We supply driven axes to a large builder of packaging machines, who reopens our prices and volumes every year. Each axis needs an AC servo motor that bolts to a gearbox or slide and runs from an amplifier already in the machine. It must interchange with other motors on the same 80 mm mounting, build the same way in every batch, and use standard bought parts where it can.

The axes start and stop all day, and must also turn smoothly at low speed. None of them hangs, so nothing need be held without power. Washdown water reaches the motor, and fitters pull on its two leads. The amplifier must know the angle within a turn as soon as it is switched on.

| Need | Target or limit |
|---|---|
| Volume | 20,000 a year |
| Output | 750 W; 2.39 N m continuous at 3000 rpm |
| Peak torque | 7.16 N m up to 3000 rpm |
| Top speed | 5000 rpm |
| Amplifier | three-phase, 200 V; 4.4 A continuous, 14 A peak |
| Angle signal | 20 bits a turn |
| Rotor inertia | 1.3 to 1.7 kg cm², to suit the loads |
| Shaft load | 390 N sideways at mid-length, with 150 N pushing in |
| Mounting | flange 80 mm square; pilot 70 h7, 3 mm high; four M6 screws on a 90 mm circle |
| Shaft end | 19 h6 × 40 mm, 6 mm key, M5 centre thread |
| Length behind mounting face | 190 mm at most |
| Outlets above one side | 20 mm at most, leads excluded |
| Mass without leads | 3.5 kg at most |
| Surroundings | up to 40 °C; IP65, except shaft opening and plugs |
| Insulation | 1500 V test |

---

**2.39 N m behind an 80 mm flange**

The mounting fixes most of the cross-section. The M6 screws stand 31.8 mm from both centrelines, and their heads need relief along the body. With reliefs of 9 mm radius, a stator of 74 mm leaves a frame wall of 3 mm at the flats and about 2 mm behind the reliefs. I can't go larger.

Inside that I put a 43 mm bore and a 45 mm stack. The rotor is 42 mm over its banding, so the gap is 0.5 mm. Rated torque asks for a shear stress at the rotor of 2.39 / (2π × 0.021² × 0.045) = 19 kPa, and peak asks for 57 kPa. The first is a matter of cooling, the second of strong magnets and saturating teeth.

I choose twelve teeth with one coil each. A distributed winding gives a smoother field, but its end turns cross each other and take length. With eight poles, every third coil belongs to the same phase. Ten poles would raise the winding factor from 0.87 to 0.93, but also the frequency by a quarter. I keep eight: 200 Hz at rated speed and 333 Hz at top speed. The iron loss in 0.5 mm sheet must still be worked out for both.

The amplifier sets the turns. It gives 4.4 A, so I need 0.54 N m/A. At 5000 rpm that means a line voltage of √3 × 0.54 × 524 / 3 = 163 V out of 200 V, so more turns would cost top speed. I settle on 44 turns of 0.75 mm wire a tooth. A phase has 21.6 m of wire, or about 0.83 ohm cold, and the copper loses 3 × 4.4² × 0.83 = 48 W, nearer 70 W when hot. That heat must leave through frame and flange.

For the 1500 V test, a film liner stands 2 mm out of each end of the stack, and its flaps fold over the first turns. A folded wedge closes the slot and parts its two phases.

Twelve teeth and eight poles cog every 15 degrees. I split the magnets into two rows, set 7.5 degrees apart, so that the rows oppose each other. The magnets are bonded between small ribs and banded with glass tape. At 5000 rpm one row pulls the band with 0.043 × 0.019 × 524² / 2π = 36 N, or 8 MPa over 22.5 × 0.2 mm.

Core, magnets, shaft and rings come to 1.15 kg cm², which is short of 1.3. A longer stack would add inertia, but also magnets and copper that the torque doesn't need. A plain steel drum of 40.6 × 18 mm adds 0.32 and brings the total to 1.47. It still passes through the stator's bore, so the rotor can be finished and balanced outside the motor.

**A steel motor in a growing aluminium body**

A one-piece cast pot would save a joint. At 1 degree of draft, though, its 111.5 mm depth would taper by 1.95 mm a side, where I have 2 mm of wall. So the frame is a length of 6063 extrusion, bored through, between two A380 die castings. At 20,000 a year the dies are justified, and machining is kept to fits, faces and holes. Four M4 screws clamp the three together, and a dowel at each joint clocks them.

The stack is 0.03 to 0.14 mm tight in the frame. Warming by 70 °C takes 74 × 11.5e-6 × 70 = 0.06 mm of that, so the fit alone can let go. I bond it as well, and add a spring pin, which sees 7.16 / 0.037 = 194 N at peak torque.

The side load acts 31 mm ahead of the front bearing's middle, and the bearings are 123.7 mm apart. The front one carries 390 × 154.7 / 123.7 = 488 N, the rear one 98 N. I use a 6204 and a 6202, both standard, with dynamic ratings of about 13 and 8 kN. The shaft bends most at the middle of the front bearing, where 390 N × 31 mm gives 15 MPa at 20 mm. The 19 mm circlip groove ahead of it sees 14 MPa, and perhaps three times that at its notch. Both are little for C45, which stands some 250 MPa in rotating bending.

The front bearing fixes the shaft. Its seat also eases when warm, so the ring is bonded, and a bevelled circlip wedges it against a lip. The rear bearing slides. Two nested wave washers press it forward with about 195 N. When the load pushes in with 150 N, the front bearing still keeps about 45 N, so it stays seated as long as the washers hold their force. But faces at their limits and heat can add 0.45 mm of room, which at 86 N/mm leaves 6 N. An O-ring stops the sliding ring from creeping round.

The screws get only 1.5 N m, about 1.9 kN each. When frame and screws both warm by 60 °C, the aluminium outgrows the steel by up to 0.08 mm, which adds over 1 kN to each.

**Reading 1.2 seconds of arc**

Twenty bits is 1.2 arcseconds. A resolver stands heat better, but doesn't resolve that dependably. I take a reflective sensor and a glass disc with an absolute track, which also gives the angle at power-up. The gap is 1.5 mm, and the sensor accepts 1 to 2. The body outgrows the shaft by about 0.1 mm, and the faces that set the gap are held to 0.05 or 0.1 mm. Together those limits allow 0.5 mm, so a warm gap could reach 2.1 mm: they must be tightened, or the gap set by shims.

Resolution isn't accuracy. A disc 0.005 mm off centre on a track of 10.7 mm radius errs by 96 arcseconds. It is therefore centred under a camera, and the electronics trim out what remains. The carrier is glass-filled PPS, because the board's screws clamp through it and it runs hot.

**Two leads, and water**

Three O-rings seal the body's joints. A threaded gland for the power lead would have to be tightened round it as a further step. I prefer a hood of filled PBT, set down over the lead once that is earthed and plugged in. All holes that go through the frame's top lie inside its gasket, and the hood's own screws go into blind holes. A flange crimped on the jacket sits between ribs, so a pull doesn't reach the contacts. The earth core has a loop, so it goes taut last. The encoder lead rises through a rubber boot, with a similar flange beneath it.

**Order of building**

The stator is wound, soldered, tested and varnished in the open, then the warm frame is shrunk over it. The rotor gets its rear bearing and the front flange, and enters from the front between centres, since the magnets pull sideways. Rear bracket and long screws follow, then the power lead and the encoder. The screw heads sit 28 mm ahead of the cover's joint, so two cover screws open the encoder without disturbing the bearings. A new disc or board needs its zero stored again.

**Against the brief**

- Volume: met in the choice of processes; dies, moulds and stamping tools suit 20,000. The unit cost isn't worked out yet.
- Continuous torque and 750 W: to be tested. I estimate 2.47 N m at 4.4 A, with the winding at 115 to 130 °C, depending on how well the machine cools the flange.
- Peak torque: to be tested. The estimate is 7.27 N m at 14 A, a thin margin. If it falls short, the stack must grow.
- 5000 rpm: to be tested. At the 0.56 N m/A that I expect, the back EMF is 169 V between lines. Colder magnets and the winding's own drop add to that, so the room under 200 V must be worked out. Peak torque there falls to an estimated 4.8 N m.
- Amplifier: the turns suit its voltage and currents; to be tested with the torque. Whether it reads this encoder's RS-485 signal must be asked of the buyer.
- Smooth running: to be tested.
- Starts and stops: not shown. The buyer must give the cycle, whose rms torque may not exceed 2.39 N m.
- Angle signal: laid out for 20 bits, known at power-up; to be tested once the sensor's gap is sure to stay within 2 mm. Accuracy rests on centring and trim.
- Inertia: met, 1.47 kg cm² where 1.3 to 1.7 is asked.
- Shaft load: met for strength, by the bearing loads and stress above. The 45 N left under thrust is a thin margin on the washers' force, to be tested; it needs stronger washers or a closer room.
- Mounting: met. Flange 80 mm square, pilot 69.97 to 70.00 mm and 3 mm high, four holes on 90 mm.
- Shaft end: met. The 20 mm bearing journal begins at the mounting face, so the shaft is 19 h6 for the full 40 mm, with the key and thread asked for. A front bearing 5.5 mm further forward would carry 470 N instead of 488 N and shorten the motor, but would leave only 34.5 mm of 19 h6, and a hub would stop 2.5 mm before the pilot.
- Length: met, under 190 mm. The body ends at 172.5 mm, and the boot's cable tie reaches 176.6 mm.
- Outlets: met, 16.2 mm at the boot and 15 mm at the hood, of 20 mm.
- Mass: met, about 3.0 kg of 3.5 kg.
- IP65, 40 °C, lead pull and 1500 V: to be tested.
- Standard parts: met for bearings, circlips, keys and most screws. The encoder sensor ties the board to one chip, and its pads must be checked against the data sheet before boards are ordered.

The encoder board may reach 100 °C, so it needs parts of the 125 °C grade. The shaft opening is unsealed, as the brief allows, and should not face the water.

design.py (build123d, millimetres) builds the pieces and their assembly, and ends with product, the parts list, where each made piece names the folder of its shop programs. Its other words: bodies: what moves as one, the first standing still; joins: how the copies of a body hold; joints: a tree, each at 0 in the pose drawn; cables: drawn only; order: each copy with the way it comes from, and how far; show: about six seconds of the product at work; stands: false if it is held, hung or bolted down; mounted: what a wall, door or bench holds; yearly: how many are made in a year; spec: the ratings, loads, sizes and flows of such a product; drives: what moves each axis; tools: tool points with their payload; tolerances: datums, sizes and fits that matter, by piece. Part 1 of 2:

FILE: design.py
"""750 W AC servo motor with an 80 mm flange: 12 teeth, 8 poles, optical encoder, two flying leads.

Round pieces are built along their own z, which is the motor's axis and points to the rear; their y is up.
A station is a distance along that axis from the mounting face.
"""

import math
from functools import cache

from build123d import *


# Ratings
VOLTS, WATTS, RATED_AMPS, PEAK_AMPS, RATED_TORQUE, PEAK_TORQUE, TOP_RPM = 200, 750, 4.4, 14, 2.39, 7.16, 5000

# Body
SIDE = 80
HALF = SIDE / 2
FLANGE_T, FLANGE_CORNER, FLANGE_BLEND = 8, 3.5, 2
FRAME_END = 119.5  # seam between frame and rear bracket
TIE_SEAT, BRACKET_END, COVER_SEAT, COVER_SHOULDER, BODY_END = 127.5, 155.5, 165.5, 171, 172.5
COVER_CROWN_D, COVER_STEP_SIDE = 66, -10
FLAT_PLAIN, FLAT_LOBE, FLAT_CHANNEL = 24, 25.8, 18  # how far a side runs from its middle
RELIEF_R, EDGE_R = 9, 1.8  # the corner reliefs stand 5.8 from the M6 mounting screws: room for the head, its float and the extrusion's scatter
CHANNEL_FLOOR, CHANNEL_R = 30.5, 5
TIE_AT, COVER_SCREW_AT = (-22, 36), (-13.8, 35.2)  # four tie screws; two cover screws, across a diagonal
TIE_HOLE, TIE_L, COVER_SCREW_L, COVER_THREAD_L = 4.5, 125, 16, 7.5
DOWEL_AT, DOWEL_D, DOWEL_L, DOWEL_OUT, DOWEL_HOLE = (20.3, 36.3), 3, 8, 3, 3.2  # one in each end of the frame clocks flange and bracket
LEAD_IN, SPIGOT_PLAY = 0.5, 0.03
STOCK = 0.5  # on the machined faces of castings
DRAFT, SHORT_DRAFT = 1, 1.5
CORD, GLAND_W, GLAND_DEPTH, GLAND_LAND = 1, 1.5, 0.78, 1  # O-ring grooves, 22% squeeze

# Mounting face of the 80 mm servo frame: pilot 70 h7, four holes on a circle of 90
PILOT_D, PILOT_H = 69.99, 3
BOLT_CIRCLE, BOLT_HOLE = 90, 6.5
POCKET_R, POCKET_W, POCKET_FLOOR, POCKET_ARC = 29.75, 4.5, 4.5, 70
FRONT_SPIGOT_L, FRONT_HUB_R, FRONT_HUB_END, FRONT_RECESS_R, LIP_BORE = 4.5, 27, 21, 34.5, 41  # the hub stays clear of the end turns, and the recess of the former's pegs
FRONT_RIB_H, FRONT_RIBS, BAY_ARC = 2.5, 8, 32

# Bearings 6204 and 6202 to ISO 15, both with C3 clearance and non-contact seals: bore, outside, width, inner ring's outside
FRONT_BEARING, FRONT_BEARING_AT = (20, 47, 14, 28.6), 4
REAR_BEARING, REAR_BEARING_AT = (15, 35, 11, 21.4), 129.2
FRONT_BEARING_END = FRONT_BEARING_AT + FRONT_BEARING[2]
REAR_BEARING_END = REAR_BEARING_AT + REAR_BEARING[2]
FRONT_SEAT_D = FRONT_BEARING[1] - 0.02  # N7: the outer ring is shrunk in and bonded
# A bevelled circlip wedges the front bearing against its lip; the groove is deeper than the ring sits, and starts under the bearing
BORE_RING_T, BORE_RING_D, BORE_BEVEL, BORE_GROOVE_D, BORE_GROOVE_AT = 1.75, 49.2, 15, 50.2, FRONT_BEARING_END - 0.3
SHAFT_RING_T, SHAFT_GROOVE_D, DISC_GROOVE_D, SHAFT_GROOVE_W = 1.2, 19, 18, 1.3  # DIN 471 20 and 19
WAVE_ROOM, WAVE_T, WAVES, WAVE_BITE = 2.3, 0.46, 2, 0.15  # two nested washers press with 195 N, more than the rated thrust of 150 N, so the bearings never unload

# Frame and rear bracket inside
STATOR_D, FRAME_BORE, SHRINK = 74, 71, 0.1  # the seat is bored within 0.01; heat takes 0.06 of the fit, so it is also bonded and pinned
TERMINAL_BORE, TERMINAL_BORE_END, SHOULDER_EDGE = 72, 89.5, 0.3  # bored with the seat, so that the terminals' sleeve passes the shoulder unscraped
PIN_AT, PIN_D, PIN_L = 71, 3, 5
FRAME_LIP_D, FRAME_LIP_L = 75, 4
FRAME_L, BRACKET_L, COVER_L = FRAME_END - FLANGE_T, BRACKET_END - FRAME_END, COVER_SHOULDER - BRACKET_END
WEB_T, WELL_R, WELL_FLAT_R, REAR_HUB_R, WELL_HOLE = 3, 27, 26.2, 21, 24
BOSS_D, BOSS_H, POST_THREAD_L = 7.2, 7.5, 6
WELL_AT = REAR_BEARING_END + WAVE_ROOM + WEB_T
REAR_SEAT_D = REAR_BEARING[1] + 0.02  # H7: the outer ring slides
CREEP_RING_AT = REAR_BEARING_AT + REAR_BEARING[2] / 2  # an O-ring there keeps that ring from creeping round in the aluminium
CORNER_CORE_AT, CORNER_CORE_D = (19, 34.8), 4.8
COVER_BORE, REAR_SPIGOT_L, COVER_WALL = 67, 3.5, 2.5

# Stator
TEETH, SHEET, SHEETS, STACK_AT = 12, 0.5, 90, 29
STACK = SHEET * SHEETS
STACK_END = STACK_AT + STACK
STATOR_BORE, TOOTH_W, TIP_BACK, YOKE_FLAT, SLOT_MOUTH, SLOT_R, SLOT_FLOOR_R = 43, 5.6, 22.7, 32.6, 2.2, 0.3, 2
NOTCH_W, NOTCH_DEPTH = PIN_D, 1.5  # the spring pin fills it; it also clocks the sheets in the stacking fixture
LINER_T, LINER_PLAY, LINER_OUT, FLAP_END = 0.25, 0.02, 2, 25.9
WEDGE_AT, WEDGE_END, WEDGE_W = 23.3, 33, 1.8
FORMER_D, FORMER_PLAY, FORMER_CAP, FORMER_DRAFT = 70.1, 0.05, 2.6, 0.5
CHEEK_IN_T, CHEEK_IN_W, CHEEK_IN_H, CHEEK_OUT_H = 0.95, 9.4, 5.4, 7.5  # five layers of wire stand 6.8 high where they cross
PEG_ANGLES = (0, 150, 210)  # uneven, so that former and board can't be set a tooth off
FOOT_AT, FOOT_D, FOOT_L, FOOT_HOLE = 34.3, 1.4, 2.6, 1.6
PEG_AT, PEG_D, PEG_H = 33.5, 1.2, 3.3  # taller than the terminals, so that they find the board first
WIRE_D, ROW_AT, ROW_PITCH, LAYER_PITCH, COIL_R = 0.75, 23.1, 0.82, 0.71, 0.6
ROW_LAYERS = [3, 3, 3, 3, 4, 4, 4, 5, 5, 5, 5]  # turns in each row, from the bore outward; they leave a lane of 1.6 for the winding needle
TERMINAL_R, TERMINAL_SPAN, TERMINAL_D, TERMINAL_L, TERMINAL_AT = 33.7, 6.4, 0.8, 8.5, 1.6  # two on each tooth; their feet stand so far above the stack
WRAP_AT, WRAP_W = 4.5, 3  # floor and width of the gaps in which the wire is wrapped on them
PCB_T, RING_PCB_BORE = 1.6, 44.6
RING_PCB_AT = STACK_END + CHEEK_OUT_H
PEG_HOLE, LEAD_HOLE, PHASE_HOLE = 1.4, 1.1, 1.4
SLEEVE_T, SLEEVE_OUT = 0.2, 2.5
# Socket and plug of the three phases, at the top of the connection board; the plug comes down through a window in the frame
SOCKET, SOCKET_AT, SOCKET_BACK, SOCKET_FLOOR = (14, 8, 5.6), 24, 1.4, 1.4
PHASES, PHASE_PITCH, PHASE_PIN_D, PHASE_PIN_TIP = "UVW", 3.96, 1.2, 30.5
PHASE_PLUG_W, PHASE_PLUG_T, PHASE_PLUG_KEY, PHASE_PLUG_TOP, PHASE_CAVITY = 12, 3.4, 1, 42, 2.2

# Rotor
POLES, STAGGER = 8, 7.5
CORE_D, CORE_BORE, POLE_RIB_W, POLE_RIB_H = 35.6, 22.1, 1, 0.6
TAB_W, TAB_TIP = 2.9, 9.9
MAGNET_T, MAGNET_EDGE, MAGNET_ARC, BAND_T = 3, 1.2, 41, 0.2
BALANCE_D, BALANCE_T, BALANCE_CHAMFER = 40.6, 4, 0.3
DISC_AT, DISC_D, DISC_L, DISC_BORE = 97.5, BALANCE_D, 18, 19  # it passes through the stator's bore
POISE_D, POISE_AT = 3, (0, -15)  # a hole in the disc offsets the rotor's keyways, and leaves the rings only the scatter to balance

SHAFT_D, SHAFT_OUT = 18.99, 40
KEY_W, KEY_L, KEYWAY_DEPTH, KEYWAY_L = 6, 18, 3.5, 22
KEYWAY_W = KEY_W - 0.03  # P9
KEY_ANGLE = 9  # from the top toward the near side
END_THREAD, END_THREAD_L, CENTRE_LAND = 5, 15, 0.5
JOURNAL_AT, COLLAR_D, CORE_SEAT_D, NECK_D, TAIL_D = 0, 25, 22, 14, 8  # the journal begins at the mounting face, so that a hub has the full 40 of 19 h6
BEARING_GRIP, PRESS, RING_GRIP, SLIP = 0.01, 0.02, 0.05, 0.02
CORE_SLOT_W, CORE_SLOT_FLOOR, DISC_KEY_L, DISC_KEY_TOP = 3, 9.7, 14, 12.3
TAIL_AT, TAIL_END, TAIL_THREAD_L = 146.5, 154, 8
HUB_PIN_AT, HUB_PIN_D, HUB_PIN_L, TAIL_SLOT_AT, TAIL_SLOT_W, TAIL_SLOT_FLOOR = 150.5, 2, 4, 150, 2.1, 2.8  # they clock the encoder's hub to the magnets

# Encoder: a reflective sensor on the board reads the absolute angle off a glass disc
CARRIER_H, CARRIER_WALL, CARRIER_R, CARRIER_PILOT_L, MOULD_PLAY = 14, 1.6, 20.5, 2, 0.1
POST_R, POST_D, POST_ANGLES = 22.5, 6.6, (30, 150, 280)  # uneven, so that the carrier fits one way only
LOCATOR_R, LOCATOR_D, LOCATOR_HOLE, LOCATOR_ANGLES = 19.8, 1.9, 2, (0, 180)
ENCODER_PCB_D, ENCODER_PCB_HOLE = 54, 8
ENCODER_PCB_AT = WELL_AT + CARRIER_H
SENSOR_H, SENSOR_GAP = 0.9, 1.5  # the sensor reads from 1 to 2; the parts scatter by 0.3, and heat adds 0.1
CODE_D, CODE_T, CODE_BORE, CODE_PLAY, TRACK_R = 26, 1, 11.6, 0.1, 10.7  # the play is the room in which the disc is centred
CODE_AT = ENCODER_PCB_AT - SENSOR_H - SENSOR_GAP - CODE_T
HUB_D, HUB_FLANGE_D, HUB_FLANGE_T, HUB_BORE_L = 14, 20, 1.5, 8
HUB_L = CODE_AT + CODE_T - TAIL_AT
HEADER_AT, HEADER, HEADER_PITCH, HEADER_POLES = 16, (9.5, 5, 4.2), 1.25, 5
HEADER_WALL, HEADER_FLOOR, CONTACT, BOARD_PLUG_OUT, PLUG_KEY_W, CRIMP_L = 1, 0.6, 0.4, 2, 1.9, 3
M3_HOLE = 3.4

# Power outlet
BLOCK_FRONT, BLOCK_STEP, BLOCK_WING, BLOCK_REAR = 64, 72.5, 82.5, 91.5
BLOCK_NOSE_W, BLOCK_WING_W, BLOCK_BASE_W, BLOCK_H, BLOCK_BASE_T, BLOCK_WALL = 20, 34, 40, 13.4, 3.4, 2
BLOCK_SCREW_AT, BLOCK_SCREW_SPAN = 77.5, 31
BLOCK_SCREW_L, BLOCK_THREAD_L, BLOCK_HOLE_L = 10, 4.8, 5.8  # blind, so that no water follows the screws
GASKET_T, GASKET_FITTED, GASKET_WEB, BEAD_W, BEAD_H = 1.5, 1.2, 3, 1, 0.4
BLOCK_AT = GASKET_FITTED + BEAD_H
SPACER_D, SPACER_HOLE, SPACER_FLANGE_D, SPACER_FLANGE_T = 4.5, 4.7, 8, 1
SPACER_L = BLOCK_AT + BLOCK_BASE_T + SPACER_FLANGE_T
LEAD_AXIS_H, POWER_D, POWER_SLEEVE_D = 7.5, 6.5, 9
GROMMET_HOLE, COLLAR_OUT_D, COLLAR_OUT_L = 9, 12.5, 3.5
GATE_FLARE, GROMMET_FLANGE_R, GROMMET_FLANGE_T = 8, 5.4, 1.2
RELIEF_RING, RELIEF_RING_AT, CRIMP_BITE = (15.4, 10.4, 4), 69.3, 0.2
RELIEF_RING_END = RELIEF_RING_AT + RELIEF_RING[2]
BULKHEAD_T, BLOCK_RIB_T, POCKET_PLAY = 1.5, 1.2, 0.1
WINDOW_AT, WINDOW_L, WINDOW_W, WINDOW_EDGE = 86, 15, 5, 0.3
EARTH_AT = (-1, 78.5)  # across, station
LUG_T, LUG_NECK, LUG_BARREL, LUG_TURN, EARTH_WASHER_T = 0.8, 4.8, (3, 5), 75, 0.4

# Encoder boot and labels
BOOT_AT, BOOT_D, BOOT_H, SIGNAL_D, SIGNAL_SLEEVE_D = 163.5, 15, 17, 6, 8
BOOT_SEAT = HALF - BRACKET_L * math.tan(math.radians(DRAFT)) - (BOOT_AT - BRACKET_END) * math.tan(math.radians(SHORT_DRAFT))
LEAD_CLIP, CLIP_RIB_SPAN, CLIP_RIB_T, CLIP_RIB_FOOT = (8.6, 13, 3), 8, 2, 27.5
TIE_AT_H, TIE_W, TIE_T, BOOT_WAIST = 8.5, 3.6, 1.1, 13
LABEL, LABEL_R, LABEL_AT, LABEL_DROP = (23.5, 38, 0.1), 1, 70, 3


def turned(point, degrees):
    """The point, turned about the axis; a third figure (a corner's radius) is kept."""
    c, s = math.cos(math.radians(degrees)), math.sin(math.radians(degrees))
    return (point[0] * c - point[1] * s, point[0] * s + point[1] * c, *point[2:])


def fourfold(*points):
    return [turned(p, 90 * k) for k in range(4) for p in points]


def lean(height, degrees):
    return height * math.tan(math.radians(degrees))


def outline(corners, plane=Plane.XY):
    """A sketch through corners (x, y) or (x, y, radius)."""
    area = sum(a[0] * b[1] - b[0] * a[1] for a, b in zip(corners, [*corners[1:], corners[0]]))
    with BuildSketch(plane) as sketch:
        Polygon(*[c[:2] for c in (corners if area > 0 else corners[::-1])], align=None)
        for x, y, radius in (c for c in corners if len(c) > 2):
            fillet(sketch.vertices().sort_by_distance((x, y, 0))[0], radius)
    return sketch.sketch


def inset(corners, gap):
    """The corners of an outline that runs anticlockwise, moved inward by gap."""
    moved = []
    for a, b, c in zip([corners[-1], *corners], corners, [*corners[1:], corners[0]]):
        into, out = (Vector(b[:2]) - Vector(a[:2])).normalized(), (Vector(c[:2]) - Vector(b[:2])).normalized()
        shift = Vector(0, 0, 1).cross(into + out) * (gap / (1 + into.dot(out)))
        moved.append((b[0] + shift.X, b[1] + shift.Y, *[r - gap if into.cross(out).Z > 0 else r + gap for r in b[2:]]))
    return moved


def drafted(corners, z, height, degrees):
    """The two sections of a loft that rises from z and leans in by its draft."""
    return [outline(corners, Plane.XY.offset(z)), outline(inset(corners, lean(height, degrees)), Plane.XY.offset(z + height))]


def section(corners):
    """Half a section (radius, z), to be revolved about z."""
    return outline(corners, Plane.XZ)


def spigot(d, root, length):
    """Half section of a spigot from its root to its end, with the O-ring's groove and a lead-in."""
    r, groove, end = (d - SPIGOT_PLAY) / 2, root + GLAND_LAND, root + length
    floor = d / 2 - GLAND_DEPTH
    return [(r, root), (r, groove), (floor, groove), (floor, groove + GLAND_W), (r, groove + GLAND_W), (r, end - LEAD_IN), (r - LEAD_IN, end)]


# Each side of the body runs further toward one corner, where its lobe takes a tie screw.
FRAME_OUTLINE = fourfold((FLAT_PLAIN, HALF, EDGE_R), (-FLAT_LOBE, HALF, EDGE_R), (-FLAT_LOBE, FLAT_PLAIN, RELIEF_R))
COVER_SCREWS = fourfold(COVER_SCREW_AT)[::2]
POSTS = [turned((POST_R, 0), a) for a in POST_ANGLES]
CHANNEL = [(-FLAT_CHANNEL, CHANNEL_FLOOR, CHANNEL_R), (-FLAT_CHANNEL, HALF + 5), (-FLAT_LOBE - 5, HALF + 5), (-FLAT_LOBE - 5, CHANNEL_FLOOR)]


# ---------------------------------------------------------------- housing

def pockets(count, first, arc, r, width, z):
    """A sketch of curved pockets round the axis."""
    with BuildSketch(Plane.XY.offset(z)) as sketch:
        for k in range(count):
            with BuildLine(mode=Mode.PRIVATE) as middle:
                CenterArc((0, 0), r, first + 360 / count * k - arc / 2, arc)
            SlotArc(middle.wire(), width)
    return sketch.sketch


def edges_at(builder, z, within):
    """The level edges at that height that lie within a radius."""
    level = builder.edges().filter_by(lambda e: e.bounding_box().size.Z < 0.01 and abs(e.center().Z - z) < 0.01)
    return level.filter_by(lambda e: math.hypot(e.center().X, e.center().Y) < within)


@cache
def flange_casting():
    seat, front, spigot_end, hub_end = FRONT_BEARING[1] / 2 - STOCK, -PILOT_H - STOCK, FLANGE_T + FRONT_SPIGOT_L + STOCK, FRONT_HUB_END + STOCK
    pilot, outer, lip, ribs = PILOT_D / 2 + STOCK, STATOR_D / 2 + STOCK, LIP_BORE / 2 - STOCK, FLANGE_T + FRONT_RIB_H
    with BuildPart() as casting:
        with BuildSketch(Plane.XY.offset(-STOCK)):
            add(outline(fourfold((HALF, HALF - FLANGE_CORNER, FLANGE_BLEND), (HALF - FLANGE_CORNER, HALF, FLANGE_BLEND))))
        extrude(amount=FLANGE_T + 2 * STOCK, taper=SHORT_DRAFT)
        # Pilot, spigot and the cored bearing hub
        revolve(section([(0, front), (pilot - 0.2, front), (pilot, -STOCK, 0.8), (outer + 1.2, -STOCK), (outer + 1.2, FLANGE_T + STOCK), (outer, FLANGE_T + STOCK, 0.8),
                         (outer - 0.2, spigot_end), (FRONT_RECESS_R + 0.2, spigot_end), (FRONT_RECESS_R, ribs, 0.8), (FRONT_HUB_R, ribs, 0.8), (FRONT_HUB_R - 0.4, hub_end),
                         (0, hub_end)]), Axis.Z)
        # Pockets in the pilot, and bays between the ribs inside
        extrude(pockets(4, 0, POCKET_ARC, POCKET_R, POCKET_W, front), amount=POCKET_FLOOR - front, taper=3.5, mode=Mode.SUBTRACT)
        extrude(pockets(FRONT_RIBS, 0, BAY_ARC, (FRONT_HUB_R + FRONT_RECESS_R) / 2, POCKET_W, ribs), amount=-FRONT_RIB_H, taper=6, mode=Mode.SUBTRACT)
        fillet(edges_at(casting, POCKET_FLOOR, FRONT_RECESS_R) + edges_at(casting, FLANGE_T, FRONT_RECESS_R), 0.8)
        # The hub is cored after the fillets, since the bearing's shoulder is level with the pockets' floor
        revolve(section([(0, front), (lip + 0.2, front), (lip, FRONT_BEARING_AT + STOCK), (seat - 0.6, FRONT_BEARING_AT + STOCK, 0.8),
                         (seat + 0.15, hub_end), (0, hub_end)]), Axis.Z, mode=Mode.SUBTRACT)
    return casting.part


def bevel(r):
    """Where the bevel of the bore's circlip, and of its groove, passes that radius."""
    return r, FRONT_BEARING_END + BORE_RING_T - lean(r - FRONT_SEAT_D / 2, BORE_BEVEL)


def make_front_flange():
    seat, groove = FRONT_SEAT_D / 2, BORE_GROOVE_D / 2
    with BuildPart() as flange:
        add(flange_casting())
        # Turned: pilot, mounting face, spigot, bearing seat and the retaining ring's groove
        revolve(section([
            (LIP_BORE / 2, -PILOT_H), (PILOT_D / 2 - LEAD_IN, -PILOT_H), (PILOT_D / 2, LEAD_IN - PILOT_H), (PILOT_D / 2, 0), (SIDE, 0), (SIDE, FLANGE_T),
            *spigot(STATOR_D, FLANGE_T, FRONT_SPIGOT_L), (POCKET_R, FLANGE_T + FRONT_SPIGOT_L), (POCKET_R, FRONT_HUB_END),
            (seat + LEAD_IN, FRONT_HUB_END), (seat, FRONT_HUB_END - LEAD_IN), bevel(seat), bevel(groove), (groove, BORE_GROOVE_AT), (seat, BORE_GROOVE_AT),
            (seat, FRONT_BEARING_AT), (LIP_BORE / 2, FRONT_BEARING_AT)]), Axis.Z, mode=Mode.INTERSECT)
        with PolarLocations(BOLT_CIRCLE / 2, 4, start_angle=45):
            Hole(BOLT_HOLE / 2)
        with Locations(*fourfold(TIE_AT)):
            Hole(4 / 2)  # M4
        with Locations((*DOWEL_AT, FLANGE_T)):
            add(blind_hole(DOWEL_HOLE, DOWEL_OUT + 1), mode=Mode.SUBTRACT)
    return flange.part


def on_top(across, station):
    """A place on the frame's top face, in the frame's coordinates, with z pointing up."""
    return Plane((across, HALF, station - FLANGE_T), x_dir=(1, 0, 0), z_dir=(0, 1, 0))


def frame_bore():
    """Half section from the front: the stator's seat, its shoulder with a lead-in, and the room round the terminals."""
    seat, room, shoulder, end = STATOR_D / 2, TERMINAL_BORE / 2, STACK_END - FLANGE_T, TERMINAL_BORE_END - FLANGE_T
    return [(seat, LEAD_IN), (seat, shoulder), (room + SHOULDER_EDGE, shoulder), (room, shoulder + SHOULDER_EDGE), (room, end), (FRAME_BORE / 2, end)]


def make_frame():
    end = FRAME_L + FRAME_LIP_L
    with BuildPart() as frame:
        extrude(outline(FRAME_OUTLINE), amount=end)
        with Locations(*fourfold(TIE_AT)):
            Hole(TIE_HOLE / 2)
        # Turned: the stator's seat, the terminals' room, and the lip that centres the rear bracket
        revolve(section([
            (STATOR_D / 2 + LEAD_IN, 0), (SIDE, 0), (SIDE, FRAME_L), *spigot(FRAME_LIP_D, FRAME_L, FRAME_LIP_L), (FRAME_BORE / 2, end),
            *frame_bore()[::-1]]), Axis.Z, mode=Mode.INTERSECT)
        with Locations(Plane((*DOWEL_AT, 0), z_dir=(0, 0, -1)), Plane((*DOWEL_AT, FRAME_L))):
            add(blind_hole(DOWEL_D - PRESS, DOWEL_L - DOWEL_OUT + 1), mode=Mode.SUBTRACT)
        # Window for the phases' plug, with its lead-in
        with BuildSketch(on_top(0, WINDOW_AT)):
            SlotOverall(WINDOW_L, WINDOW_W)
        extrude(amount=-10, mode=Mode.SUBTRACT)
        chamfer(frame.faces().sort_by(Axis.Y)[-1].inner_wires()[0].edges(), WINDOW_EDGE)
        with Locations(on_top(0, PIN_AT)):
            Hole(PIN_D / 2, depth=10)
        with Locations(on_top(*EARTH_AT)):
            Hole(3 / 2, depth=10)  # M3
        with Locations(*[on_top(side * BLOCK_SCREW_SPAN / 2, BLOCK_SCREW_AT) for side in (-1, 1)]):
            add(tapped_hole(3, 0.5, BLOCK_THREAD_L, BLOCK_HOLE_L), mode=Mode.SUBTRACT)
    return frame.part


def channel_edges(builder, z):
    """The long edges, ending at z, where the channels leave the sides and the reliefs."""
    marks = fourfold((-FLAT_CHANNEL, HALF, z), (-FLAT_LOBE, CHANNEL_FLOOR, z))
    long = builder.edges().filter_by(lambda e: e.bounding_box().size.Z > 10 and e.bounding_box().max.Z > z - 0.01)
    return [long.sort_by_distance(mark)[0] for mark in marks]


@cache
def bracket_casting():
    well, hub_front = WELL_AT - FRAME_END, REAR_BEARING_AT - FRAME_END - 1
    floor, back, top = well - WEB_T, BRACKET_L - WEB_T, BRACKET_L + REAR_SPIGOT_L + STOCK
    room, seat, ring = FRAME_BORE / 2, REAR_SEAT_D / 2 - STOCK, COVER_BORE / 2 + STOCK
    with BuildPart() as casting:
        loft(drafted(FRAME_OUTLINE, -STOCK, BRACKET_L + 2 * STOCK, DRAFT), ruled=True)
        # Channels for the tie screws' heads
        for k in range(4):
            loft(drafted([turned(p, 90 * k) for p in CHANNEL], TIE_SEAT - FRAME_END, BRACKET_L, -DRAFT), ruled=True, mode=Mode.SUBTRACT)
        fillet(channel_edges(casting, BRACKET_L + STOCK), 1.2)
        revolve(section([(0, BRACKET_L), (ring + 1.2, BRACKET_L), (ring + 1.2, BRACKET_L + STOCK), (ring, BRACKET_L + STOCK, 0.8), (ring - 0.2, top), (0, top)]), Axis.Z)
        # Motor side: the room round the bearing hub and the encoder's well
        revolve(section([
            (0, -STOCK), (room, -STOCK), (room - 1.1, back, 1.2), (WELL_R + WEB_T + 0.8, back, 1.2), (WELL_R + WEB_T, floor, 2), (REAR_HUB_R + 0.7, floor, 1.2),
            (REAR_HUB_R, hub_front - STOCK), (seat + 0.15, hub_front - STOCK), (seat - 0.55, floor - STOCK, 0.8), (0, floor - STOCK)]), Axis.Z, mode=Mode.SUBTRACT)
        # Encoder side: the well and the shaft's hole
        revolve(section([
            (0, floor - STOCK), (WELL_HOLE / 2 - STOCK - 0.2, floor - STOCK), (WELL_HOLE / 2 - STOCK, well + STOCK), (WELL_R, well + STOCK, 0.8),
            (WELL_R + 0.6, BRACKET_L + STOCK), (ring - 4, BRACKET_L + STOCK, 0.8), (ring - 3.6, top), (0, top)]), Axis.Z, mode=Mode.SUBTRACT)
        # Bosses for the encoder's screws
        with BuildSketch(Plane.XY.offset(floor + 1)):
            with Locations(*POSTS):
                Circle(BOSS_D / 2)
        extrude(amount=-BOSS_H - 1, taper=3)
    return casting.part


def make_rear_bracket():
    well, hub_front, top = WELL_AT - FRAME_END, REAR_BEARING_AT - FRAME_END - 1, BRACKET_L + REAR_SPIGOT_L
    recess, seat, lip, gland = FRAME_LIP_L + 0.5, REAR_SEAT_D / 2, FRAME_LIP_D / 2, CREEP_RING_AT - FRAME_END - GLAND_W / 2
    with BuildPart() as bracket:
        add(bracket_casting())
        # Turned: both faces, the recess for the frame's lip, the bearing seat, the well's floor and the cover's spigot
        revolve(section([
            (lip + LEAD_IN, 0), (SIDE, 0), (SIDE, BRACKET_L), *spigot(COVER_BORE, BRACKET_L, REAR_SPIGOT_L), (WELL_FLAT_R, top), (WELL_FLAT_R, well),
            (WELL_HOLE / 2 + 0.3, well), (WELL_HOLE / 2, well - 0.3), (WELL_HOLE / 2, well - WEB_T), (seat, well - WEB_T),
            (seat, gland + GLAND_W), (seat + GLAND_DEPTH, gland + GLAND_W), (seat + GLAND_DEPTH, gland), (seat, gland), (seat, hub_front + LEAD_IN),
            (seat + LEAD_IN, hub_front), (WELL_R, hub_front), (WELL_R, recess), (lip, recess), (lip, LEAD_IN)]), Axis.Z, mode=Mode.INTERSECT)
        with Locations(*[(x, y, TIE_SEAT - FRAME_END) for x, y in fourfold(TIE_AT)]):
            Hole(TIE_HOLE / 2, depth=TIE_SEAT - FRAME_END)
        with Locations(Plane((*DOWEL_AT, 0), z_dir=(0, 0, -1))):
            add(blind_hole(DOWEL_HOLE, DOWEL_OUT + 1), mode=Mode.SUBTRACT)
        with Locations(*[(x, y, BRACKET_L) for x, y in COVER_SCREWS]):
            add(tapped_hole(3, 0.5, COVER_THREAD_L), mode=Mode.SUBTRACT)
        with Locations(*[(x, y, well) for x, y in POSTS]):
            add(tapped_hole(3, 0.5, POST_THREAD_L), mode=Mode.SUBTRACT)
    return bracket.part


def drilled_depth(pitch, length):
    return length + 3 * pitch


def blind_hole(d, depth):
    """Below z = 0, with the drill's point."""
    with BuildPart() as hole:
        revolve(section([(0, 0), (d / 2, 0), (d / 2, -depth), (0, -depth - lean(d / 2, 31))]), Axis.Z)
    return hole.part


def tapped_hole(d, pitch, length, drilled=None):
    """A blind thread below z = 0, with its core hole and the drill's point."""
    core, depth = (d - pitch) / 2, drilled or drilled_depth(pitch, length)
    with BuildPart() as hole:
        revolve(section([(0, 0), (d / 2, 0), (d / 2, -length), (core, -length), (core, -depth), (0, -depth - lean(core, 31))]), Axis.Z)
    return hole.part


COVER_STEP = [(COVER_STEP_SIDE, CHANNEL_FLOOR - 1, 4.5), (COVER_STEP_SIDE, HALF + 5), (-FLAT_LOBE - 8, HALF + 5), (-FLAT_LOBE - 8, CHANNEL_FLOOR - 1)]


def cover_step(grown, angle):
    """The step that sinks a screw's head, or the wall that lies under it."""
    return drafted([turned(p, angle) for p in inset(COVER_STEP, -grown)], COVER_SEAT - BRACKET_END - grown, COVER_L, -4)


def cover_recess(angle):
    with BuildPart() as recess:
        loft(cover_step(0, angle), ruled=True)
        fillet(recess.edges().group_by(Axis.Z)[0], 0.6)
    return recess.part


@cache
def cover_room():
    room, crown, ceiling = COVER_BORE / 2 - STOCK, COVER_CROWN_D / 2 - COVER_WALL, BODY_END - BRACKET_END - COVER_WALL
    with BuildPart() as hollow:
        revolve(section([(0, -STOCK), (room + 0.15, -STOCK), (room - 0.5, COVER_L - COVER_WALL, 0.8), (crown + 0.5, COVER_L - COVER_WALL), (crown - 1, ceiling), (0, ceiling)]), Axis.Z)
        for angle in (0, 180):
            loft(cover_step(COVER_WALL, angle), ruled=True, mode=Mode.SUBTRACT)
        # Two ribs lie behind the lead's clip, and keep it from turning
        with BuildSketch(Plane.XY.offset(BOOT_AT - BRACKET_END + LEAD_CLIP[0] / 2 + POCKET_PLAY)):
            with Locations((-CLIP_RIB_SPAN / 2, CLIP_RIB_FOOT), (CLIP_RIB_SPAN / 2, CLIP_RIB_FOOT)):
                RectangleRounded(CLIP_RIB_T, room + 1 - CLIP_RIB_FOOT, 0.8, align=(Align.CENTER, Align.MIN))
        extrude(amount=COVER_WALL, taper=-8, mode=Mode.SUBTRACT)
        # The thick corners are cored from the rim
        with BuildSketch(Plane.XY.offset(-STOCK)):
            with Locations(*fourfold(CORNER_CORE_AT)):
                Circle(CORNER_CORE_D / 2)
        extrude(amount=COVER_L - COVER_WALL, taper=3)
    return hollow.part


@cache
def cover_casting():
    crown, top = COVER_CROWN_D / 2, BODY_END - BRACKET_END
    with BuildPart() as casting:
        loft(drafted(inset(FRAME_OUTLINE, lean(BRACKET_L, DRAFT)), -STOCK, COVER_L + STOCK, SHORT_DRAFT), ruled=True)
        # The bracket's channels run on
        for k in range(4):
            channel = inset(CHANNEL, -lean(BRACKET_END - TIE_SEAT, DRAFT))
            loft(drafted([turned(p, 90 * k) for p in channel], -STOCK, COVER_L + 1, -SHORT_DRAFT), ruled=True, mode=Mode.SUBTRACT)
        fillet(channel_edges(casting, COVER_L), 1.2)
        revolve(section([(0, COVER_L), (crown + 0.3, COVER_L), (crown, top, 1), (0, top)]), Axis.Z)
        for angle in (0, 180):
            add(cover_recess(angle), mode=Mode.SUBTRACT)
        add(cover_room(), mode=Mode.SUBTRACT)
    return casting.part


def make_encoder_cover():
    r, recess = COVER_BORE / 2, REAR_SPIGOT_L + 0.5
    with BuildPart() as cover:
        add(cover_casting())
        # Turned: the rim and the bore that seals on the bracket's spigot
        revolve(section([(0, recess), (r, recess), (r, LEAD_IN), (r + LEAD_IN, 0), (SIDE, 0), (SIDE, 2 * COVER_L), (0, 2 * COVER_L)]), Axis.Z, mode=Mode.INTERSECT)
        with Locations(*COVER_SCREWS):
            Hole(M3_HOLE / 2)
        with Locations(Plane((0, HALF, BOOT_AT - BRACKET_END), z_dir=(0, 1, 0))):
            Hole(GROMMET_HOLE / 2, depth=10)
    return cover.part


# ---------------------------------------------------------------- stator

TOOTH_ANGLES = [360 / TEETH * k for k in range(TEETH)]
HALF_PITCH = 180 / TEETH
FEET, PEGS = ([turned((r, 0), a) for a in PEG_ANGLES] for r in (FOOT_AT, PEG_AT))


def both_sides(side, floor):
    """Corners along the tooth on x, then across the slot's floor, and back along the next tooth."""
    return [*side, floor, *[turned((p[0], -p[1], *p[2:]), 2 * HALF_PITCH) for p in side[::-1]]]


def slot_floor(flat, radius):
    return (flat, lean(flat, HALF_PITCH), radius)


def slot_corners():
    """One slot; its mouth runs on into the bore."""
    mouth = lean(TIP_BACK, HALF_PITCH) - SLOT_MOUTH / 2 / math.cos(math.radians(HALF_PITCH))
    return both_sides([turned((STATOR_BORE / 2 - 1, -SLOT_MOUTH / 2), HALF_PITCH), (TIP_BACK, mouth), (TIP_BACK, TOOTH_W / 2, SLOT_R), (YOKE_FLAT, TOOTH_W / 2, SLOT_R)],
                      slot_floor(YOKE_FLAT, SLOT_FLOOR_R))


NOTCH = [(-NOTCH_W / 2, STATOR_D / 2 + 0.5), (-NOTCH_W / 2, STATOR_D / 2 - NOTCH_DEPTH, SLOT_R), (NOTCH_W / 2, STATOR_D / 2 - NOTCH_DEPTH, SLOT_R), (NOTCH_W / 2, STATOR_D / 2 + 0.5)]


def make_stator_lamination():
    with BuildPart() as sheet:
        with BuildSketch():
            Circle((STATOR_D + SHRINK) / 2)
            Circle(STATOR_BORE / 2, mode=Mode.SUBTRACT)
            with PolarLocations(0, TEETH):
                add(outline(slot_corners()), mode=Mode.SUBTRACT)
            add(outline(NOTCH), mode=Mode.SUBTRACT)
            with Locations(*FEET):
                Circle(FOOT_HOLE / 2, mode=Mode.SUBTRACT)
        extrude(amount=SHEET)
    return sheet.part


def make_stator_pin():
    """Slotted spring pin, as it sits in its hole."""
    with BuildPart() as pin:
        add(make_ring(PIN_D - 1.2, PIN_D + 2 * PRESS, PIN_L, outside_chamfer=0.3))
        Box(PIN_D, 0.3, PIN_L, align=(Align.MIN, Align.CENTER, Align.MIN), mode=Mode.SUBTRACT)
    return pin.part


def pack_depth(layers):
    return ROW_PITCH + (layers - 1) * LAYER_PITCH


COIL_FLANK = TOOTH_W / 2 + LINER_T + FORMER_PLAY
FLAP_AT = COIL_FLANK + pack_depth(ROW_LAYERS[0]) + LINER_T + 2 * LINER_PLAY
COIL_START, COIL_FINISH = (TERMINAL_R, TERMINAL_SPAN / 2), (TERMINAL_R, -TERMINAL_SPAN / 2)
TERMINALS = [turned(end, a) for a in TOOTH_ANGLES for end in (COIL_START, COIL_FINISH)]


def make_slot_liner():
    """Creased film between iron and coils, with z = 0 in the middle of the stack. After winding, its flaps are folded in over the first rows: the way from wire to iron is 4 long."""
    def face(gap, thickness):
        tip, flank, yoke, flap, radius = TIP_BACK + gap, TOOTH_W / 2 + gap, YOKE_FLAT - gap, FLAP_AT - gap, SLOT_R + thickness
        return both_sides([(FLAP_END, flap), (tip, flap), (tip, flank, radius), (yoke, flank, radius)], slot_floor(yoke, SLOT_FLOOR_R + thickness))

    with BuildPart() as liner:
        extrude(outline([*face(LINER_PLAY, LINER_T), *face(LINER_PLAY + LINER_T, 0)[::-1]]), amount=STACK / 2 + LINER_OUT, both=True)
    return liner.part


def make_slot_wedge():
    """Film folded to a U, in the middle of a slot on x. Its nose shuts the slot between the liner's flaps, and its legs part the two phases."""
    nose, half = turned((WEDGE_AT, FLAP_AT), -HALF_PITCH), WEDGE_W / 2
    knee = (nose[0] + lean(half + nose[1], 90 - HALF_PITCH), -half)

    def fold(end):
        side = [nose, knee, (end, -half)]
        return [*side, *[(x, -y) for x, y in side[::-1]]]

    with BuildPart() as wedge:
        extrude(outline(fold(WEDGE_END)), amount=STACK / 2 + LINER_OUT, both=True)
        extrude(outline(inset(fold(WEDGE_END + 1), LINER_T)), amount=STACK, both=True, mode=Mode.SUBTRACT)
    return wedge.part


def make_coil_former():
    """One for each end of the stack, where z = 0: a ring with a saddle and a cheek on each tooth. It holds the end turns; the rear one carries the terminals and the connection board."""
    flank, top, cheek, ring = TOOTH_W / 2 - FORMER_PLAY, FORMER_CAP - FORMER_PLAY, TIP_BACK - FORMER_PLAY, YOKE_FLAT + FORMER_PLAY
    with BuildPart(mode=Mode.PRIVATE) as tooth:
        extrude(outline([(-flank, 0), (flank, 0), (flank, top, COIL_R), (-flank, top, COIL_R)], Plane.YZ.offset(cheek - 0.4)), amount=ring - cheek + 0.8)
        with BuildSketch():
            with Locations((cheek - CHEEK_IN_T / 2, 0)):
                Rectangle(CHEEK_IN_T, CHEEK_IN_W)
        extrude(amount=CHEEK_IN_H, taper=FORMER_DRAFT)
    with BuildPart(mode=Mode.PRIVATE) as gaps:
        with BuildSketch(Plane.XY.offset(WRAP_AT)):
            with Locations(COIL_START, COIL_FINISH):
                Rectangle(2 * WRAP_W, WRAP_W)
        extrude(amount=CHEEK_OUT_H, taper=-2)
        with Locations((*COIL_START, TERMINAL_AT), (*COIL_FINISH, TERMINAL_AT)):
            Cylinder(TERMINAL_D / 2 + SLIP, WRAP_AT, align=(Align.CENTER, Align.CENTER, Align.MIN))
    with BuildPart() as former:
        Cone(FORMER_D / 2, FORMER_D / 2 - lean(CHEEK_OUT_H, FORMER_DRAFT), CHEEK_OUT_H, align=(Align.CENTER, Align.CENTER, Align.MIN))
        loft(drafted([turned(slot_floor(ring, SLOT_FLOOR_R), a) for a in TOOTH_ANGLES], 0, CHEEK_OUT_H, -FORMER_DRAFT), ruled=True, mode=Mode.SUBTRACT)
        with PolarLocations(0, TEETH):
            add(tooth.part)
            add(gaps.part, mode=Mode.SUBTRACT)
        # Feet for the stack's holes, pegs for the board's
        for places, d, z, height in ((FEET, FOOT_D, 0, -FOOT_L), (PEGS, PEG_D, CHEEK_OUT_H, PEG_H)):
            with BuildSketch(Plane.XY.offset(z)):
                with Locations(*places):
                    Circle(d / 2)
            extrude(amount=height, taper=2)
    return former.part


def make_pin(d, length, lead):
    with BuildPart() as pin:
        Cylinder(d / 2, length, align=(Align.CENTER, Align.CENTER, Align.MIN))
        chamfer(pin.edges().filter_by(GeomType.CIRCLE), lead)
    return pin.part


def make_coil():
    """Round the tooth on x, with z = 0 on the stack's front end; each end is wrapped twice round its terminal."""
    wrap = STACK + WRAP_AT + FORMER_PLAY
    with BuildPart() as coil:
        for row, layers in enumerate(ROW_LAYERS):
            with BuildSketch(Plane.YZ.offset(ROW_AT + row * ROW_PITCH)):
                with Locations((0, STACK / 2)):
                    build = pack_depth(layers)
                    RectangleRounded(2 * (COIL_FLANK + build), STACK + 2 * (FORMER_CAP + build), COIL_R + build)
                    RectangleRounded(2 * COIL_FLANK, STACK + 2 * FORMER_CAP, COIL_R, mode=Mode.SUBTRACT)
            extrude(amount=ROW_PITCH)
        with BuildSketch(Plane.YZ.offset(TERMINAL_R)):
            with Locations((COIL_START[1], wrap + WIRE_D), (COIL_FINISH[1], wrap + WIRE_D)):
                Circle(WIRE_D / 2)
        extrude(amount=ROW_AT + (len(ROW_LAYERS) - 0.5) * ROW_PITCH - TERMINAL_R)
        for r, mode in ((TERMINAL_D / 2 + WIRE_D, Mode.ADD), (TERMINAL_D / 2 + SLIP, Mode.SUBTRACT)):
            with Locations((*COIL_START, wrap), (*COIL_FINISH, wrap)):
                Cylinder(r, 2 * WIRE_D, align=(Align.CENTER, Align.CENTER, Align.MIN), mode=mode)
    return coil.part


PHASE_PLACES = [PHASE_PITCH * (k - 1) for k in range(len(PHASES))]
PHASE_PIN_AT, PHASE_PIN_H = SOCKET_AT + SOCKET_BACK / 2, SOCKET_FLOOR + PHASE_PLUG_T / 2


def make_connection_board():
    with BuildPart() as board:
        with BuildSketch():
            Circle(FORMER_D / 2)
            Circle(RING_PCB_BORE / 2, mode=Mode.SUBTRACT)
            with Locations(*PEGS):
                Circle(PEG_HOLE / 2, mode=Mode.SUBTRACT)
            with Locations(*TERMINALS):
                Circle(LEAD_HOLE / 2, mode=Mode.SUBTRACT)
            with Locations(*[(x, PHASE_PIN_AT) for x in PHASE_PLACES]):
                Circle(PHASE_HOLE / 2, mode=Mode.SUBTRACT)
        extrude(amount=PCB_T)
    return board.part


def make_terminal_sleeve():
    """Film wrapped round former and board, between the terminals and the frame; z = 0 on the board's rear face. It is notched for the plug."""
    with BuildPart() as sleeve:
        with Locations((0, 0, LEAD_IN - CHEEK_OUT_H - PCB_T)):
            add(make_ring(FORMER_D, FORMER_D + 2 * SLEEVE_T, CHEEK_OUT_H + PCB_T + SLEEVE_OUT - LEAD_IN))
        with Locations((0, 0, SOCKET_FLOOR - SLEEVE_T)):
            Box(PHASE_PLUG_W + 1, FORMER_D, SLEEVE_OUT, align=(Align.CENTER, Align.MIN, Align.MIN), mode=Mode.SUBTRACT)
    return sleeve.part


# Socket, pins and plug have z = 0 on the connection board's rear face, and their origin on the motor's axis.
def phase_plug_section(grown):
    """On the socket's back wall, facing the mouth; two cut corners key it."""
    half, top, key = PHASE_PLUG_W / 2 + grown, SOCKET_FLOOR + PHASE_PLUG_T, PHASE_PLUG_KEY
    side = [(SOCKET_FLOOR, half), (top - key, half), (top, half - key)]
    return outline([*side, *[(z, -x) for z, x in side[::-1]]], Plane.ZX.offset(SOCKET_AT + SOCKET_BACK))


def make_phase_socket():
    with BuildPart() as socket:
        with Locations((0, SOCKET_AT, 0)):
            Box(*SOCKET, align=(Align.CENTER, Align.MIN, Align.MIN))
        extrude(phase_plug_section(0), amount=SOCKET[1], mode=Mode.SUBTRACT)
        chamfer(socket.faces().sort_by(Axis.Y)[-1].inner_wires()[0].edges(), 0.4)
        # Slots in the back wall hold the pins
        with Locations(*[(x, SOCKET_AT, 0) for x in PHASE_PLACES]):
            Box(PHASE_PIN_D, SOCKET_BACK, PHASE_PIN_H + PHASE_PIN_D / 2, align=(Align.CENTER, Align.MIN, Align.MIN), mode=Mode.SUBTRACT)
    return socket.part


def make_socket_pin():
    """Its leg is soldered through the board, and its tip reaches into the plug's contact."""
    foot = -PCB_T - 0.5
    with BuildPart() as pin:
        with BuildLine() as path:
            FilletPolyline((0, PHASE_PIN_AT, foot), (0, PHASE_PIN_AT, PHASE_PIN_H), (0, PHASE_PIN_TIP, PHASE_PIN_H), radius=0.8)
        with BuildSketch(Plane((0, PHASE_PIN_AT, foot))):
            Circle(PHASE_PIN_D / 2)
        sweep(path=path.wire())
    return pin.part


def make_phase_plug():
    with BuildPart() as plug:
        extrude(phase_plug_section(PRESS), amount=PHASE_PLUG_TOP - SOCKET_AT - SOCKET_BACK)
        # A cavity for each crimped contact
        with Locations(*[(x, 0, PHASE_PIN_H) for x in PHASE_PLACES]):
            Box(PHASE_CAVITY, 2 * PHASE_PLUG_TOP, PHASE_CAVITY, mode=Mode.SUBTRACT)
    return plug.part


# ---------------------------------------------------------------- rotor

# The shaft's steps: diameter, station where it begins, station where it ends
SHAFT_STEPS = [
    (SHAFT_D, -SHAFT_OUT, JOURNAL_AT),
    (FRONT_BEARING[0] + BEARING_GRIP, JOURNAL_AT, FRONT_BEARING_END),
    (COLLAR_D, FRONT_BEARING_END, STACK_AT - BALANCE_T),
    (CORE_SEAT_D + RING_GRIP, STACK_AT - BALANCE_T, DISC_AT),
    (DISC_BORE + PRESS, DISC_AT, REAR_BEARING_AT),
    (REAR_BEARING[0] + BEARING_GRIP, REAR_BEARING_AT, REAR_BEARING_END),
    (NECK_D, REAR_BEARING_END, TAIL_AT),
    (TAIL_D - SLIP, TAIL_AT, TAIL_END)]
STEP_CHAMFER = 0.3
DISC_KEY_AT = DISC_AT + DISC_L / 2
KEYWAY_FLOOR = DISC_BORE / 2 - KEYWAY_DEPTH
JOURNAL_GROOVE, DISC_GROOVE = (SHAFT_GROOVE_D, FRONT_BEARING_AT - SHAFT_GROOVE_W), (DISC_GROOVE_D, DISC_AT + DISC_L)  # floor, station


def shaft_profile(stock=None):
    """Half section along the steps, chamfered wherever a piece is pushed on. stock: what is left to grind, by diameter."""
    corners, sizes = [], [0, *[d for d, _, _ in SHAFT_STEPS], 0]
    for before, (d, start, end), after in zip(sizes, SHAFT_STEPS, sizes[2:]):
        more = (stock or {}).get(d, 0)
        r, edge = d / 2 + more, STEP_CHAMFER + more
        rise = (d - before) / 2 if d - before < 1.5 else edge
        corners += [(r - rise, start), (r, start + rise)] if before < d else [(r, start)]
        corners += [(r, end - edge), (r - edge, end)] if after < d else [(r, end)]
    return [c for c, after in zip(corners, [*corners[1:], (0, 0)]) if math.dist(c, after) > 0.001]


def keyway_plane(floor):
    """On the floor of a keyway, with x along the shaft and z outward."""
    return Plane((0, floor, 0), x_dir=(0, 0, 1), z_dir=(0, 1, 0))

def make_shaft():
    with BuildPart() as shaft:
        revolve(section([(0, -SHAFT_OUT), *shaft_profile(), (0, TAIL_END)]), Axis.Z)
        for floor, start in (JOURNAL_GROOVE, DISC_GROOVE):
            with BuildSketch(Plane.XY.offset(start)):
                Circle(COLLAR_D / 2)
                Circle(floor / 2, mode=Mode.SUBTRACT)
            extrude(amount=SHAFT_GROOVE_W, mode=Mode.SUBTRACT)
        with BuildSketch(keyway_plane(KEYWAY_FLOOR)):
            with Locations((-SHAFT_OUT, 0)):
                SlotOverall(2 * KEYWAY_L, KEYWAY_W)
            with Locations((DISC_KEY_AT, 0)):
                SlotCenterToCenter(DISC_KEY_L - KEY_W, KEYWAY_W)
        extrude(amount=KEY_W, mode=Mode.SUBTRACT)
        # Slot for the tabs of the rotor's laminations
        with BuildSketch(keyway_plane(CORE_SLOT_FLOOR)):
            with Locations(((STACK_AT + DISC_AT) / 2, 0)):
                SlotCenterToCenter(DISC_AT - STACK_AT, CORE_SLOT_W)
        extrude(amount=KEY_W, mode=Mode.SUBTRACT)
        # Slot for the pin of the encoder's hub
        with BuildSketch(keyway_plane(TAIL_SLOT_FLOOR)):
            with Locations((TAIL_END, 0)):
                SlotCenterToCenter(2 * (TAIL_END - TAIL_SLOT_AT), TAIL_SLOT_W)
        extrude(amount=KEY_W, mode=Mode.SUBTRACT)
        # Both ends are tapped, and countersunk for the centres
        for end, d, pitch, length in ((Plane((0, 0, -SHAFT_OUT), z_dir=(0, 0, -1)), END_THREAD, 0.8, END_THREAD_L), (Plane.XY.offset(TAIL_END), 3, 0.5, TAIL_THREAD_L)):
            with Locations(end):
                add(tapped_hole(d, pitch, length), mode=Mode.SUBTRACT)
                CounterSinkHole(d / 2, d / 2 + CENTRE_LAND, depth=1, counter_sink_angle=60)
    return shaft.part


def make_shaft_key():
    with BuildPart() as key:
        Box(KEY_L, KEY_W, KEY_W, align=(Align.MIN, Align.CENTER, Align.MIN))
        chamfer(key.edges().filter_by(Axis.X), 0.25)
    return key.part


def make_disc_key():
    with BuildPart() as key:
        with BuildSketch():
            SlotOverall(DISC_KEY_L, KEY_W)
        extrude(amount=KEY_W)
        chamfer(key.edges().filter_by(Plane.XY), 0.25)
    return key.part


RIB_ANGLES = [90 + STAGGER / 2 + 360 / POLES * (k + 0.5) for k in range(POLES)]


def make_rotor_lamination():
    """The poles stand half the stagger off the tab, so that a sheet turned over serves the second row."""
    with BuildPart() as sheet:
        with BuildSketch():
            Circle(CORE_D / 2)
            with PolarLocations(CORE_D / 2, POLES, start_angle=RIB_ANGLES[0]):
                Rectangle(2 * POLE_RIB_H, POLE_RIB_W)
            Circle(CORE_BORE / 2, mode=Mode.SUBTRACT)
            with Locations((0, TAB_TIP)):
                Rectangle(TAB_W, 3, align=(Align.CENTER, Align.MIN))
        extrude(amount=SHEET)
    return sheet.part


def make_magnet():
    """Its crown is curved more tightly than its seat, for a sinusoidal field."""
    r, half = CORE_D / 2, MAGNET_ARC / 2
    with BuildPart() as magnet:
        with BuildSketch():
            with BuildLine():
                seat = ThreePointArc(turned((r, 0), -half), (r, 0), turned((r, 0), half))
                crown = ThreePointArc(turned((r + MAGNET_EDGE, 0), -half), (r + MAGNET_T, 0), turned((r + MAGNET_EDGE, 0), half))
                Line(seat @ 0, crown @ 0)
                Line(seat @ 1, crown @ 1)
            make_face()
        extrude(amount=STACK / 2, dir=(0, 0, 1))
    return magnet.part


def make_ring(bore, outside, length, bore_chamfer=0, outside_chamfer=0):
    with BuildPart() as ring:
        with BuildSketch():
            Circle(outside / 2)
            Circle(bore / 2, mode=Mode.SUBTRACT)
        extrude(amount=length)
        for d, size in ((bore, bore_chamfer), (outside, outside_chamfer)):
            if size:
                chamfer(ring.edges().filter_by(GeomType.CIRCLE).filter_by(lambda e: abs(e.radius - d / 2) < 0.01), size)
    return ring.part


def make_magnet_band():
    return make_ring(CORE_D + 2 * MAGNET_T, CORE_D + 2 * (MAGNET_T + BAND_T), STACK)


def make_balance_ring():
    return make_ring(CORE_SEAT_D, BALANCE_D, BALANCE_T, LEAD_IN, BALANCE_CHAMFER)


def inertia_blank(bore):
    with BuildPart() as disc:
        # The chamfer leads into the stator's bore, and ends in a land for the punch
        revolve(section([(bore / 2, 0), (DISC_D / 2, 0), (DISC_D / 2, DISC_L - 0.8), (DISC_D / 2 - 0.3, DISC_L - 0.8), (DISC_D / 2 - 1.3, DISC_L), (bore / 2, DISC_L)]), Axis.Z)
        extrude(outline([(-KEY_W / 2 - 0.03, 0), (KEY_W / 2 + 0.03, 0), (KEY_W / 2 + 0.03, DISC_KEY_TOP, 0.25), (-KEY_W / 2 - 0.03, DISC_KEY_TOP, 0.25)]),
                amount=DISC_L, mode=Mode.SUBTRACT)
        with Locations(POISE_AT):
            Hole(POISE_D / 2)
    return disc.part


def make_inertia_disc():
    with BuildPart() as disc:
        add(inertia_blank(DISC_BORE))
        with Locations(Plane.XY.reverse()):
            CounterSinkHole(DISC_BORE / 2, DISC_BORE / 2 + LEAD_IN, depth=1, counter_sink_angle=90)
    return disc.part


def make_inner_ring(bearing):
    return make_ring(bearing[0], bearing[3], bearing[2], bore_chamfer=0.3)


def make_outer_ring(bearing):
    return make_ring(bearing[3] + 0.6, bearing[1], bearing[2], outside_chamfer=0.3)


def make_retaining_ring(seat, width, thickness):
    """A circlip in its groove of diameter seat; a negative width lies inside it."""
    eye = seat / 2 + width * 0.75
    with BuildPart() as ring:
        with BuildSketch():
            Circle(max(seat, seat + 2 * width) / 2)
            Circle(min(seat, seat + 2 * width) / 2, mode=Mode.SUBTRACT)
            with Locations((eye, 3.2), (eye, -3.2)):
                Circle(1.9)
            with Locations((eye, 3.2), (eye, -3.2)):
                Circle(1, mode=Mode.SUBTRACT)
            Rectangle(seat, 2.8, align=(Align.MIN, Align.CENTER), mode=Mode.SUBTRACT)
        extrude(amount=thickness)
    return ring.part


def make_bore_circlip():
    with BuildPart() as ring:
        with Locations((0, 0, FRONT_BEARING_END)):
            add(make_retaining_ring(BORE_RING_D, -4.4, BORE_RING_T))
        revolve(section([bevel(FRONT_SEAT_D / 2), bevel(BORE_GROOVE_D / 2), (BORE_GROOVE_D / 2, FRONT_HUB_END)]), Axis.Z, mode=Mode.SUBTRACT)
    return ring.part


def make_wave_washer():
    """Three waves."""
    rise = (WAVE_ROOM + 2 * WAVE_BITE - WAVES * WAVE_T) / 2
    with BuildPart() as washer:
        with BuildLine(mode=Mode.PRIVATE):
            rims = [Spline([turned((r, 0, rise - WAVE_BITE + rise * math.cos(math.radians(3 * a))), a) for a in range(0, 360, 15)], periodic=True) for r in (14, 17.2)]
        extrude(Face.make_surface_from_curves(*[rim.edge() for rim in rims]), amount=WAVE_T, dir=(0, 0, 1))
    return washer.part


def make_o_ring(bore):
    """For the spigot that enters this bore."""
    with BuildPart() as ring:
        Torus((bore - CORD) / 2, CORD / 2)
    return ring.part


# ---------------------------------------------------------------- encoder

HUB_SEAT = CODE_AT - TAIL_AT
HUB_PILOT = CODE_BORE / 2 - CODE_PLAY
HUB_OUTSIDE = [(HUB_D / 2 - 0.3, 0), (HUB_D / 2, 0.3), (HUB_D / 2, HUB_SEAT - HUB_FLANGE_T), (HUB_FLANGE_D / 2, HUB_SEAT - HUB_FLANGE_T), (HUB_FLANGE_D / 2, HUB_SEAT),
               (HUB_PILOT, HUB_SEAT), (HUB_PILOT, HUB_L - 0.3), (HUB_PILOT - 0.3, HUB_L)]


def make_encoder_hub():
    with BuildPart() as hub:
        revolve(section([*HUB_OUTSIDE, (M3_HOLE / 2, HUB_L), (M3_HOLE / 2, HUB_BORE_L), (TAIL_D / 2, HUB_BORE_L), (TAIL_D / 2, 0.3), (TAIL_D / 2 + 0.3, 0)]), Axis.Z)
        with Locations(Plane((0, HUB_D / 2, HUB_PIN_AT - TAIL_AT), z_dir=(0, 1, 0))):
            Hole((HUB_PIN_D - PRESS) / 2, depth=HUB_D / 2)
    return hub.part


def make_code_disc():
    return make_ring(CODE_BORE, CODE_D, CODE_T)


LOCATORS = [turned((LOCATOR_R, 0), a) for a in LOCATOR_ANGLES]


def make_encoder_carrier():
    pilot, room = WELL_HOLE / 2 - MOULD_PLAY, CARRIER_R - CARRIER_WALL
    r, top = LOCATOR_D / 2, CARRIER_H + PCB_T
    with BuildPart(mode=Mode.PRIVATE) as peg:
        revolve(section([(0, 0), (r + 0.65, 0), (r + 0.45, CARRIER_H), (r, CARRIER_H), (r - 0.02, top), (r - 0.4, top + 0.6), (0, top + 0.6)]), Axis.Z)
    with BuildPart() as carrier:
        revolve(section([
            (pilot - CARRIER_WALL, -CARRIER_PILOT_L), (pilot - 0.4, -CARRIER_PILOT_L), (pilot, 0.4 - CARRIER_PILOT_L), (pilot, 0), (CARRIER_R + 0.2, 0),
            (CARRIER_R, CARRIER_H), (room + 0.2, CARRIER_H), (room, CARRIER_WALL, 0.6), (pilot - CARRIER_WALL + 0.1, CARRIER_WALL)]), Axis.Z)
        with BuildSketch():
            with Locations(*POSTS):
                Circle(POST_D / 2 + 0.15)
        extrude(amount=CARRIER_H, taper=0.7)
        with BuildSketch(Plane.XY.offset(CARRIER_H)):
            with Locations(*POSTS):
                Circle(M3_HOLE / 2 + 0.15)
        extrude(amount=-CARRIER_H, taper=0.6, mode=Mode.SUBTRACT)
        # Two pegs, each on a rib of the wall, set the board's sensor over the track
        with Locations(*LOCATORS):
            add(peg.part)
    return carrier.part


def make_encoder_board():
    with BuildPart() as board:
        with BuildSketch():
            Circle(ENCODER_PCB_D / 2)
            Circle(ENCODER_PCB_HOLE / 2, mode=Mode.SUBTRACT)
            with Locations(*POSTS):
                Circle(3.2 / 2, mode=Mode.SUBTRACT)
            with Locations(*LOCATORS):
                Circle(LOCATOR_HOLE / 2, mode=Mode.SUBTRACT)
        extrude(amount=PCB_T)
    return board.part


POLE_PLACES = [HEADER_PITCH * (k - HEADER_POLES // 2) for k in range(HEADER_POLES)]


def make_board_header():
    """Its mouth faces +y; the slot in its roof keys the plug."""
    width, depth, height = HEADER
    with BuildPart() as header:
        Box(width, depth, height, align=(Align.CENTER, Align.MAX, Align.MIN))
        with Locations((0, 0, HEADER_FLOOR)):
            Box(width - 2 * HEADER_WALL, depth - HEADER_WALL, height - 2 * HEADER_FLOOR, align=(Align.CENTER, Align.MAX, Align.MIN), mode=Mode.SUBTRACT)
            Box(PLUG_KEY_W + 0.1, depth - HEADER_WALL, height, align=(Align.CENTER, Align.MAX, Align.MIN), mode=Mode.SUBTRACT)
        # Slots in the back wall hold the pins
        with Locations(*[(x, -depth, 0) for x in POLE_PLACES]):
            Box(CONTACT, HEADER_WALL, (height + CONTACT) / 2, align=(Align.CENTER, Align.MIN, Align.MIN), mode=Mode.SUBTRACT)
    return header.part
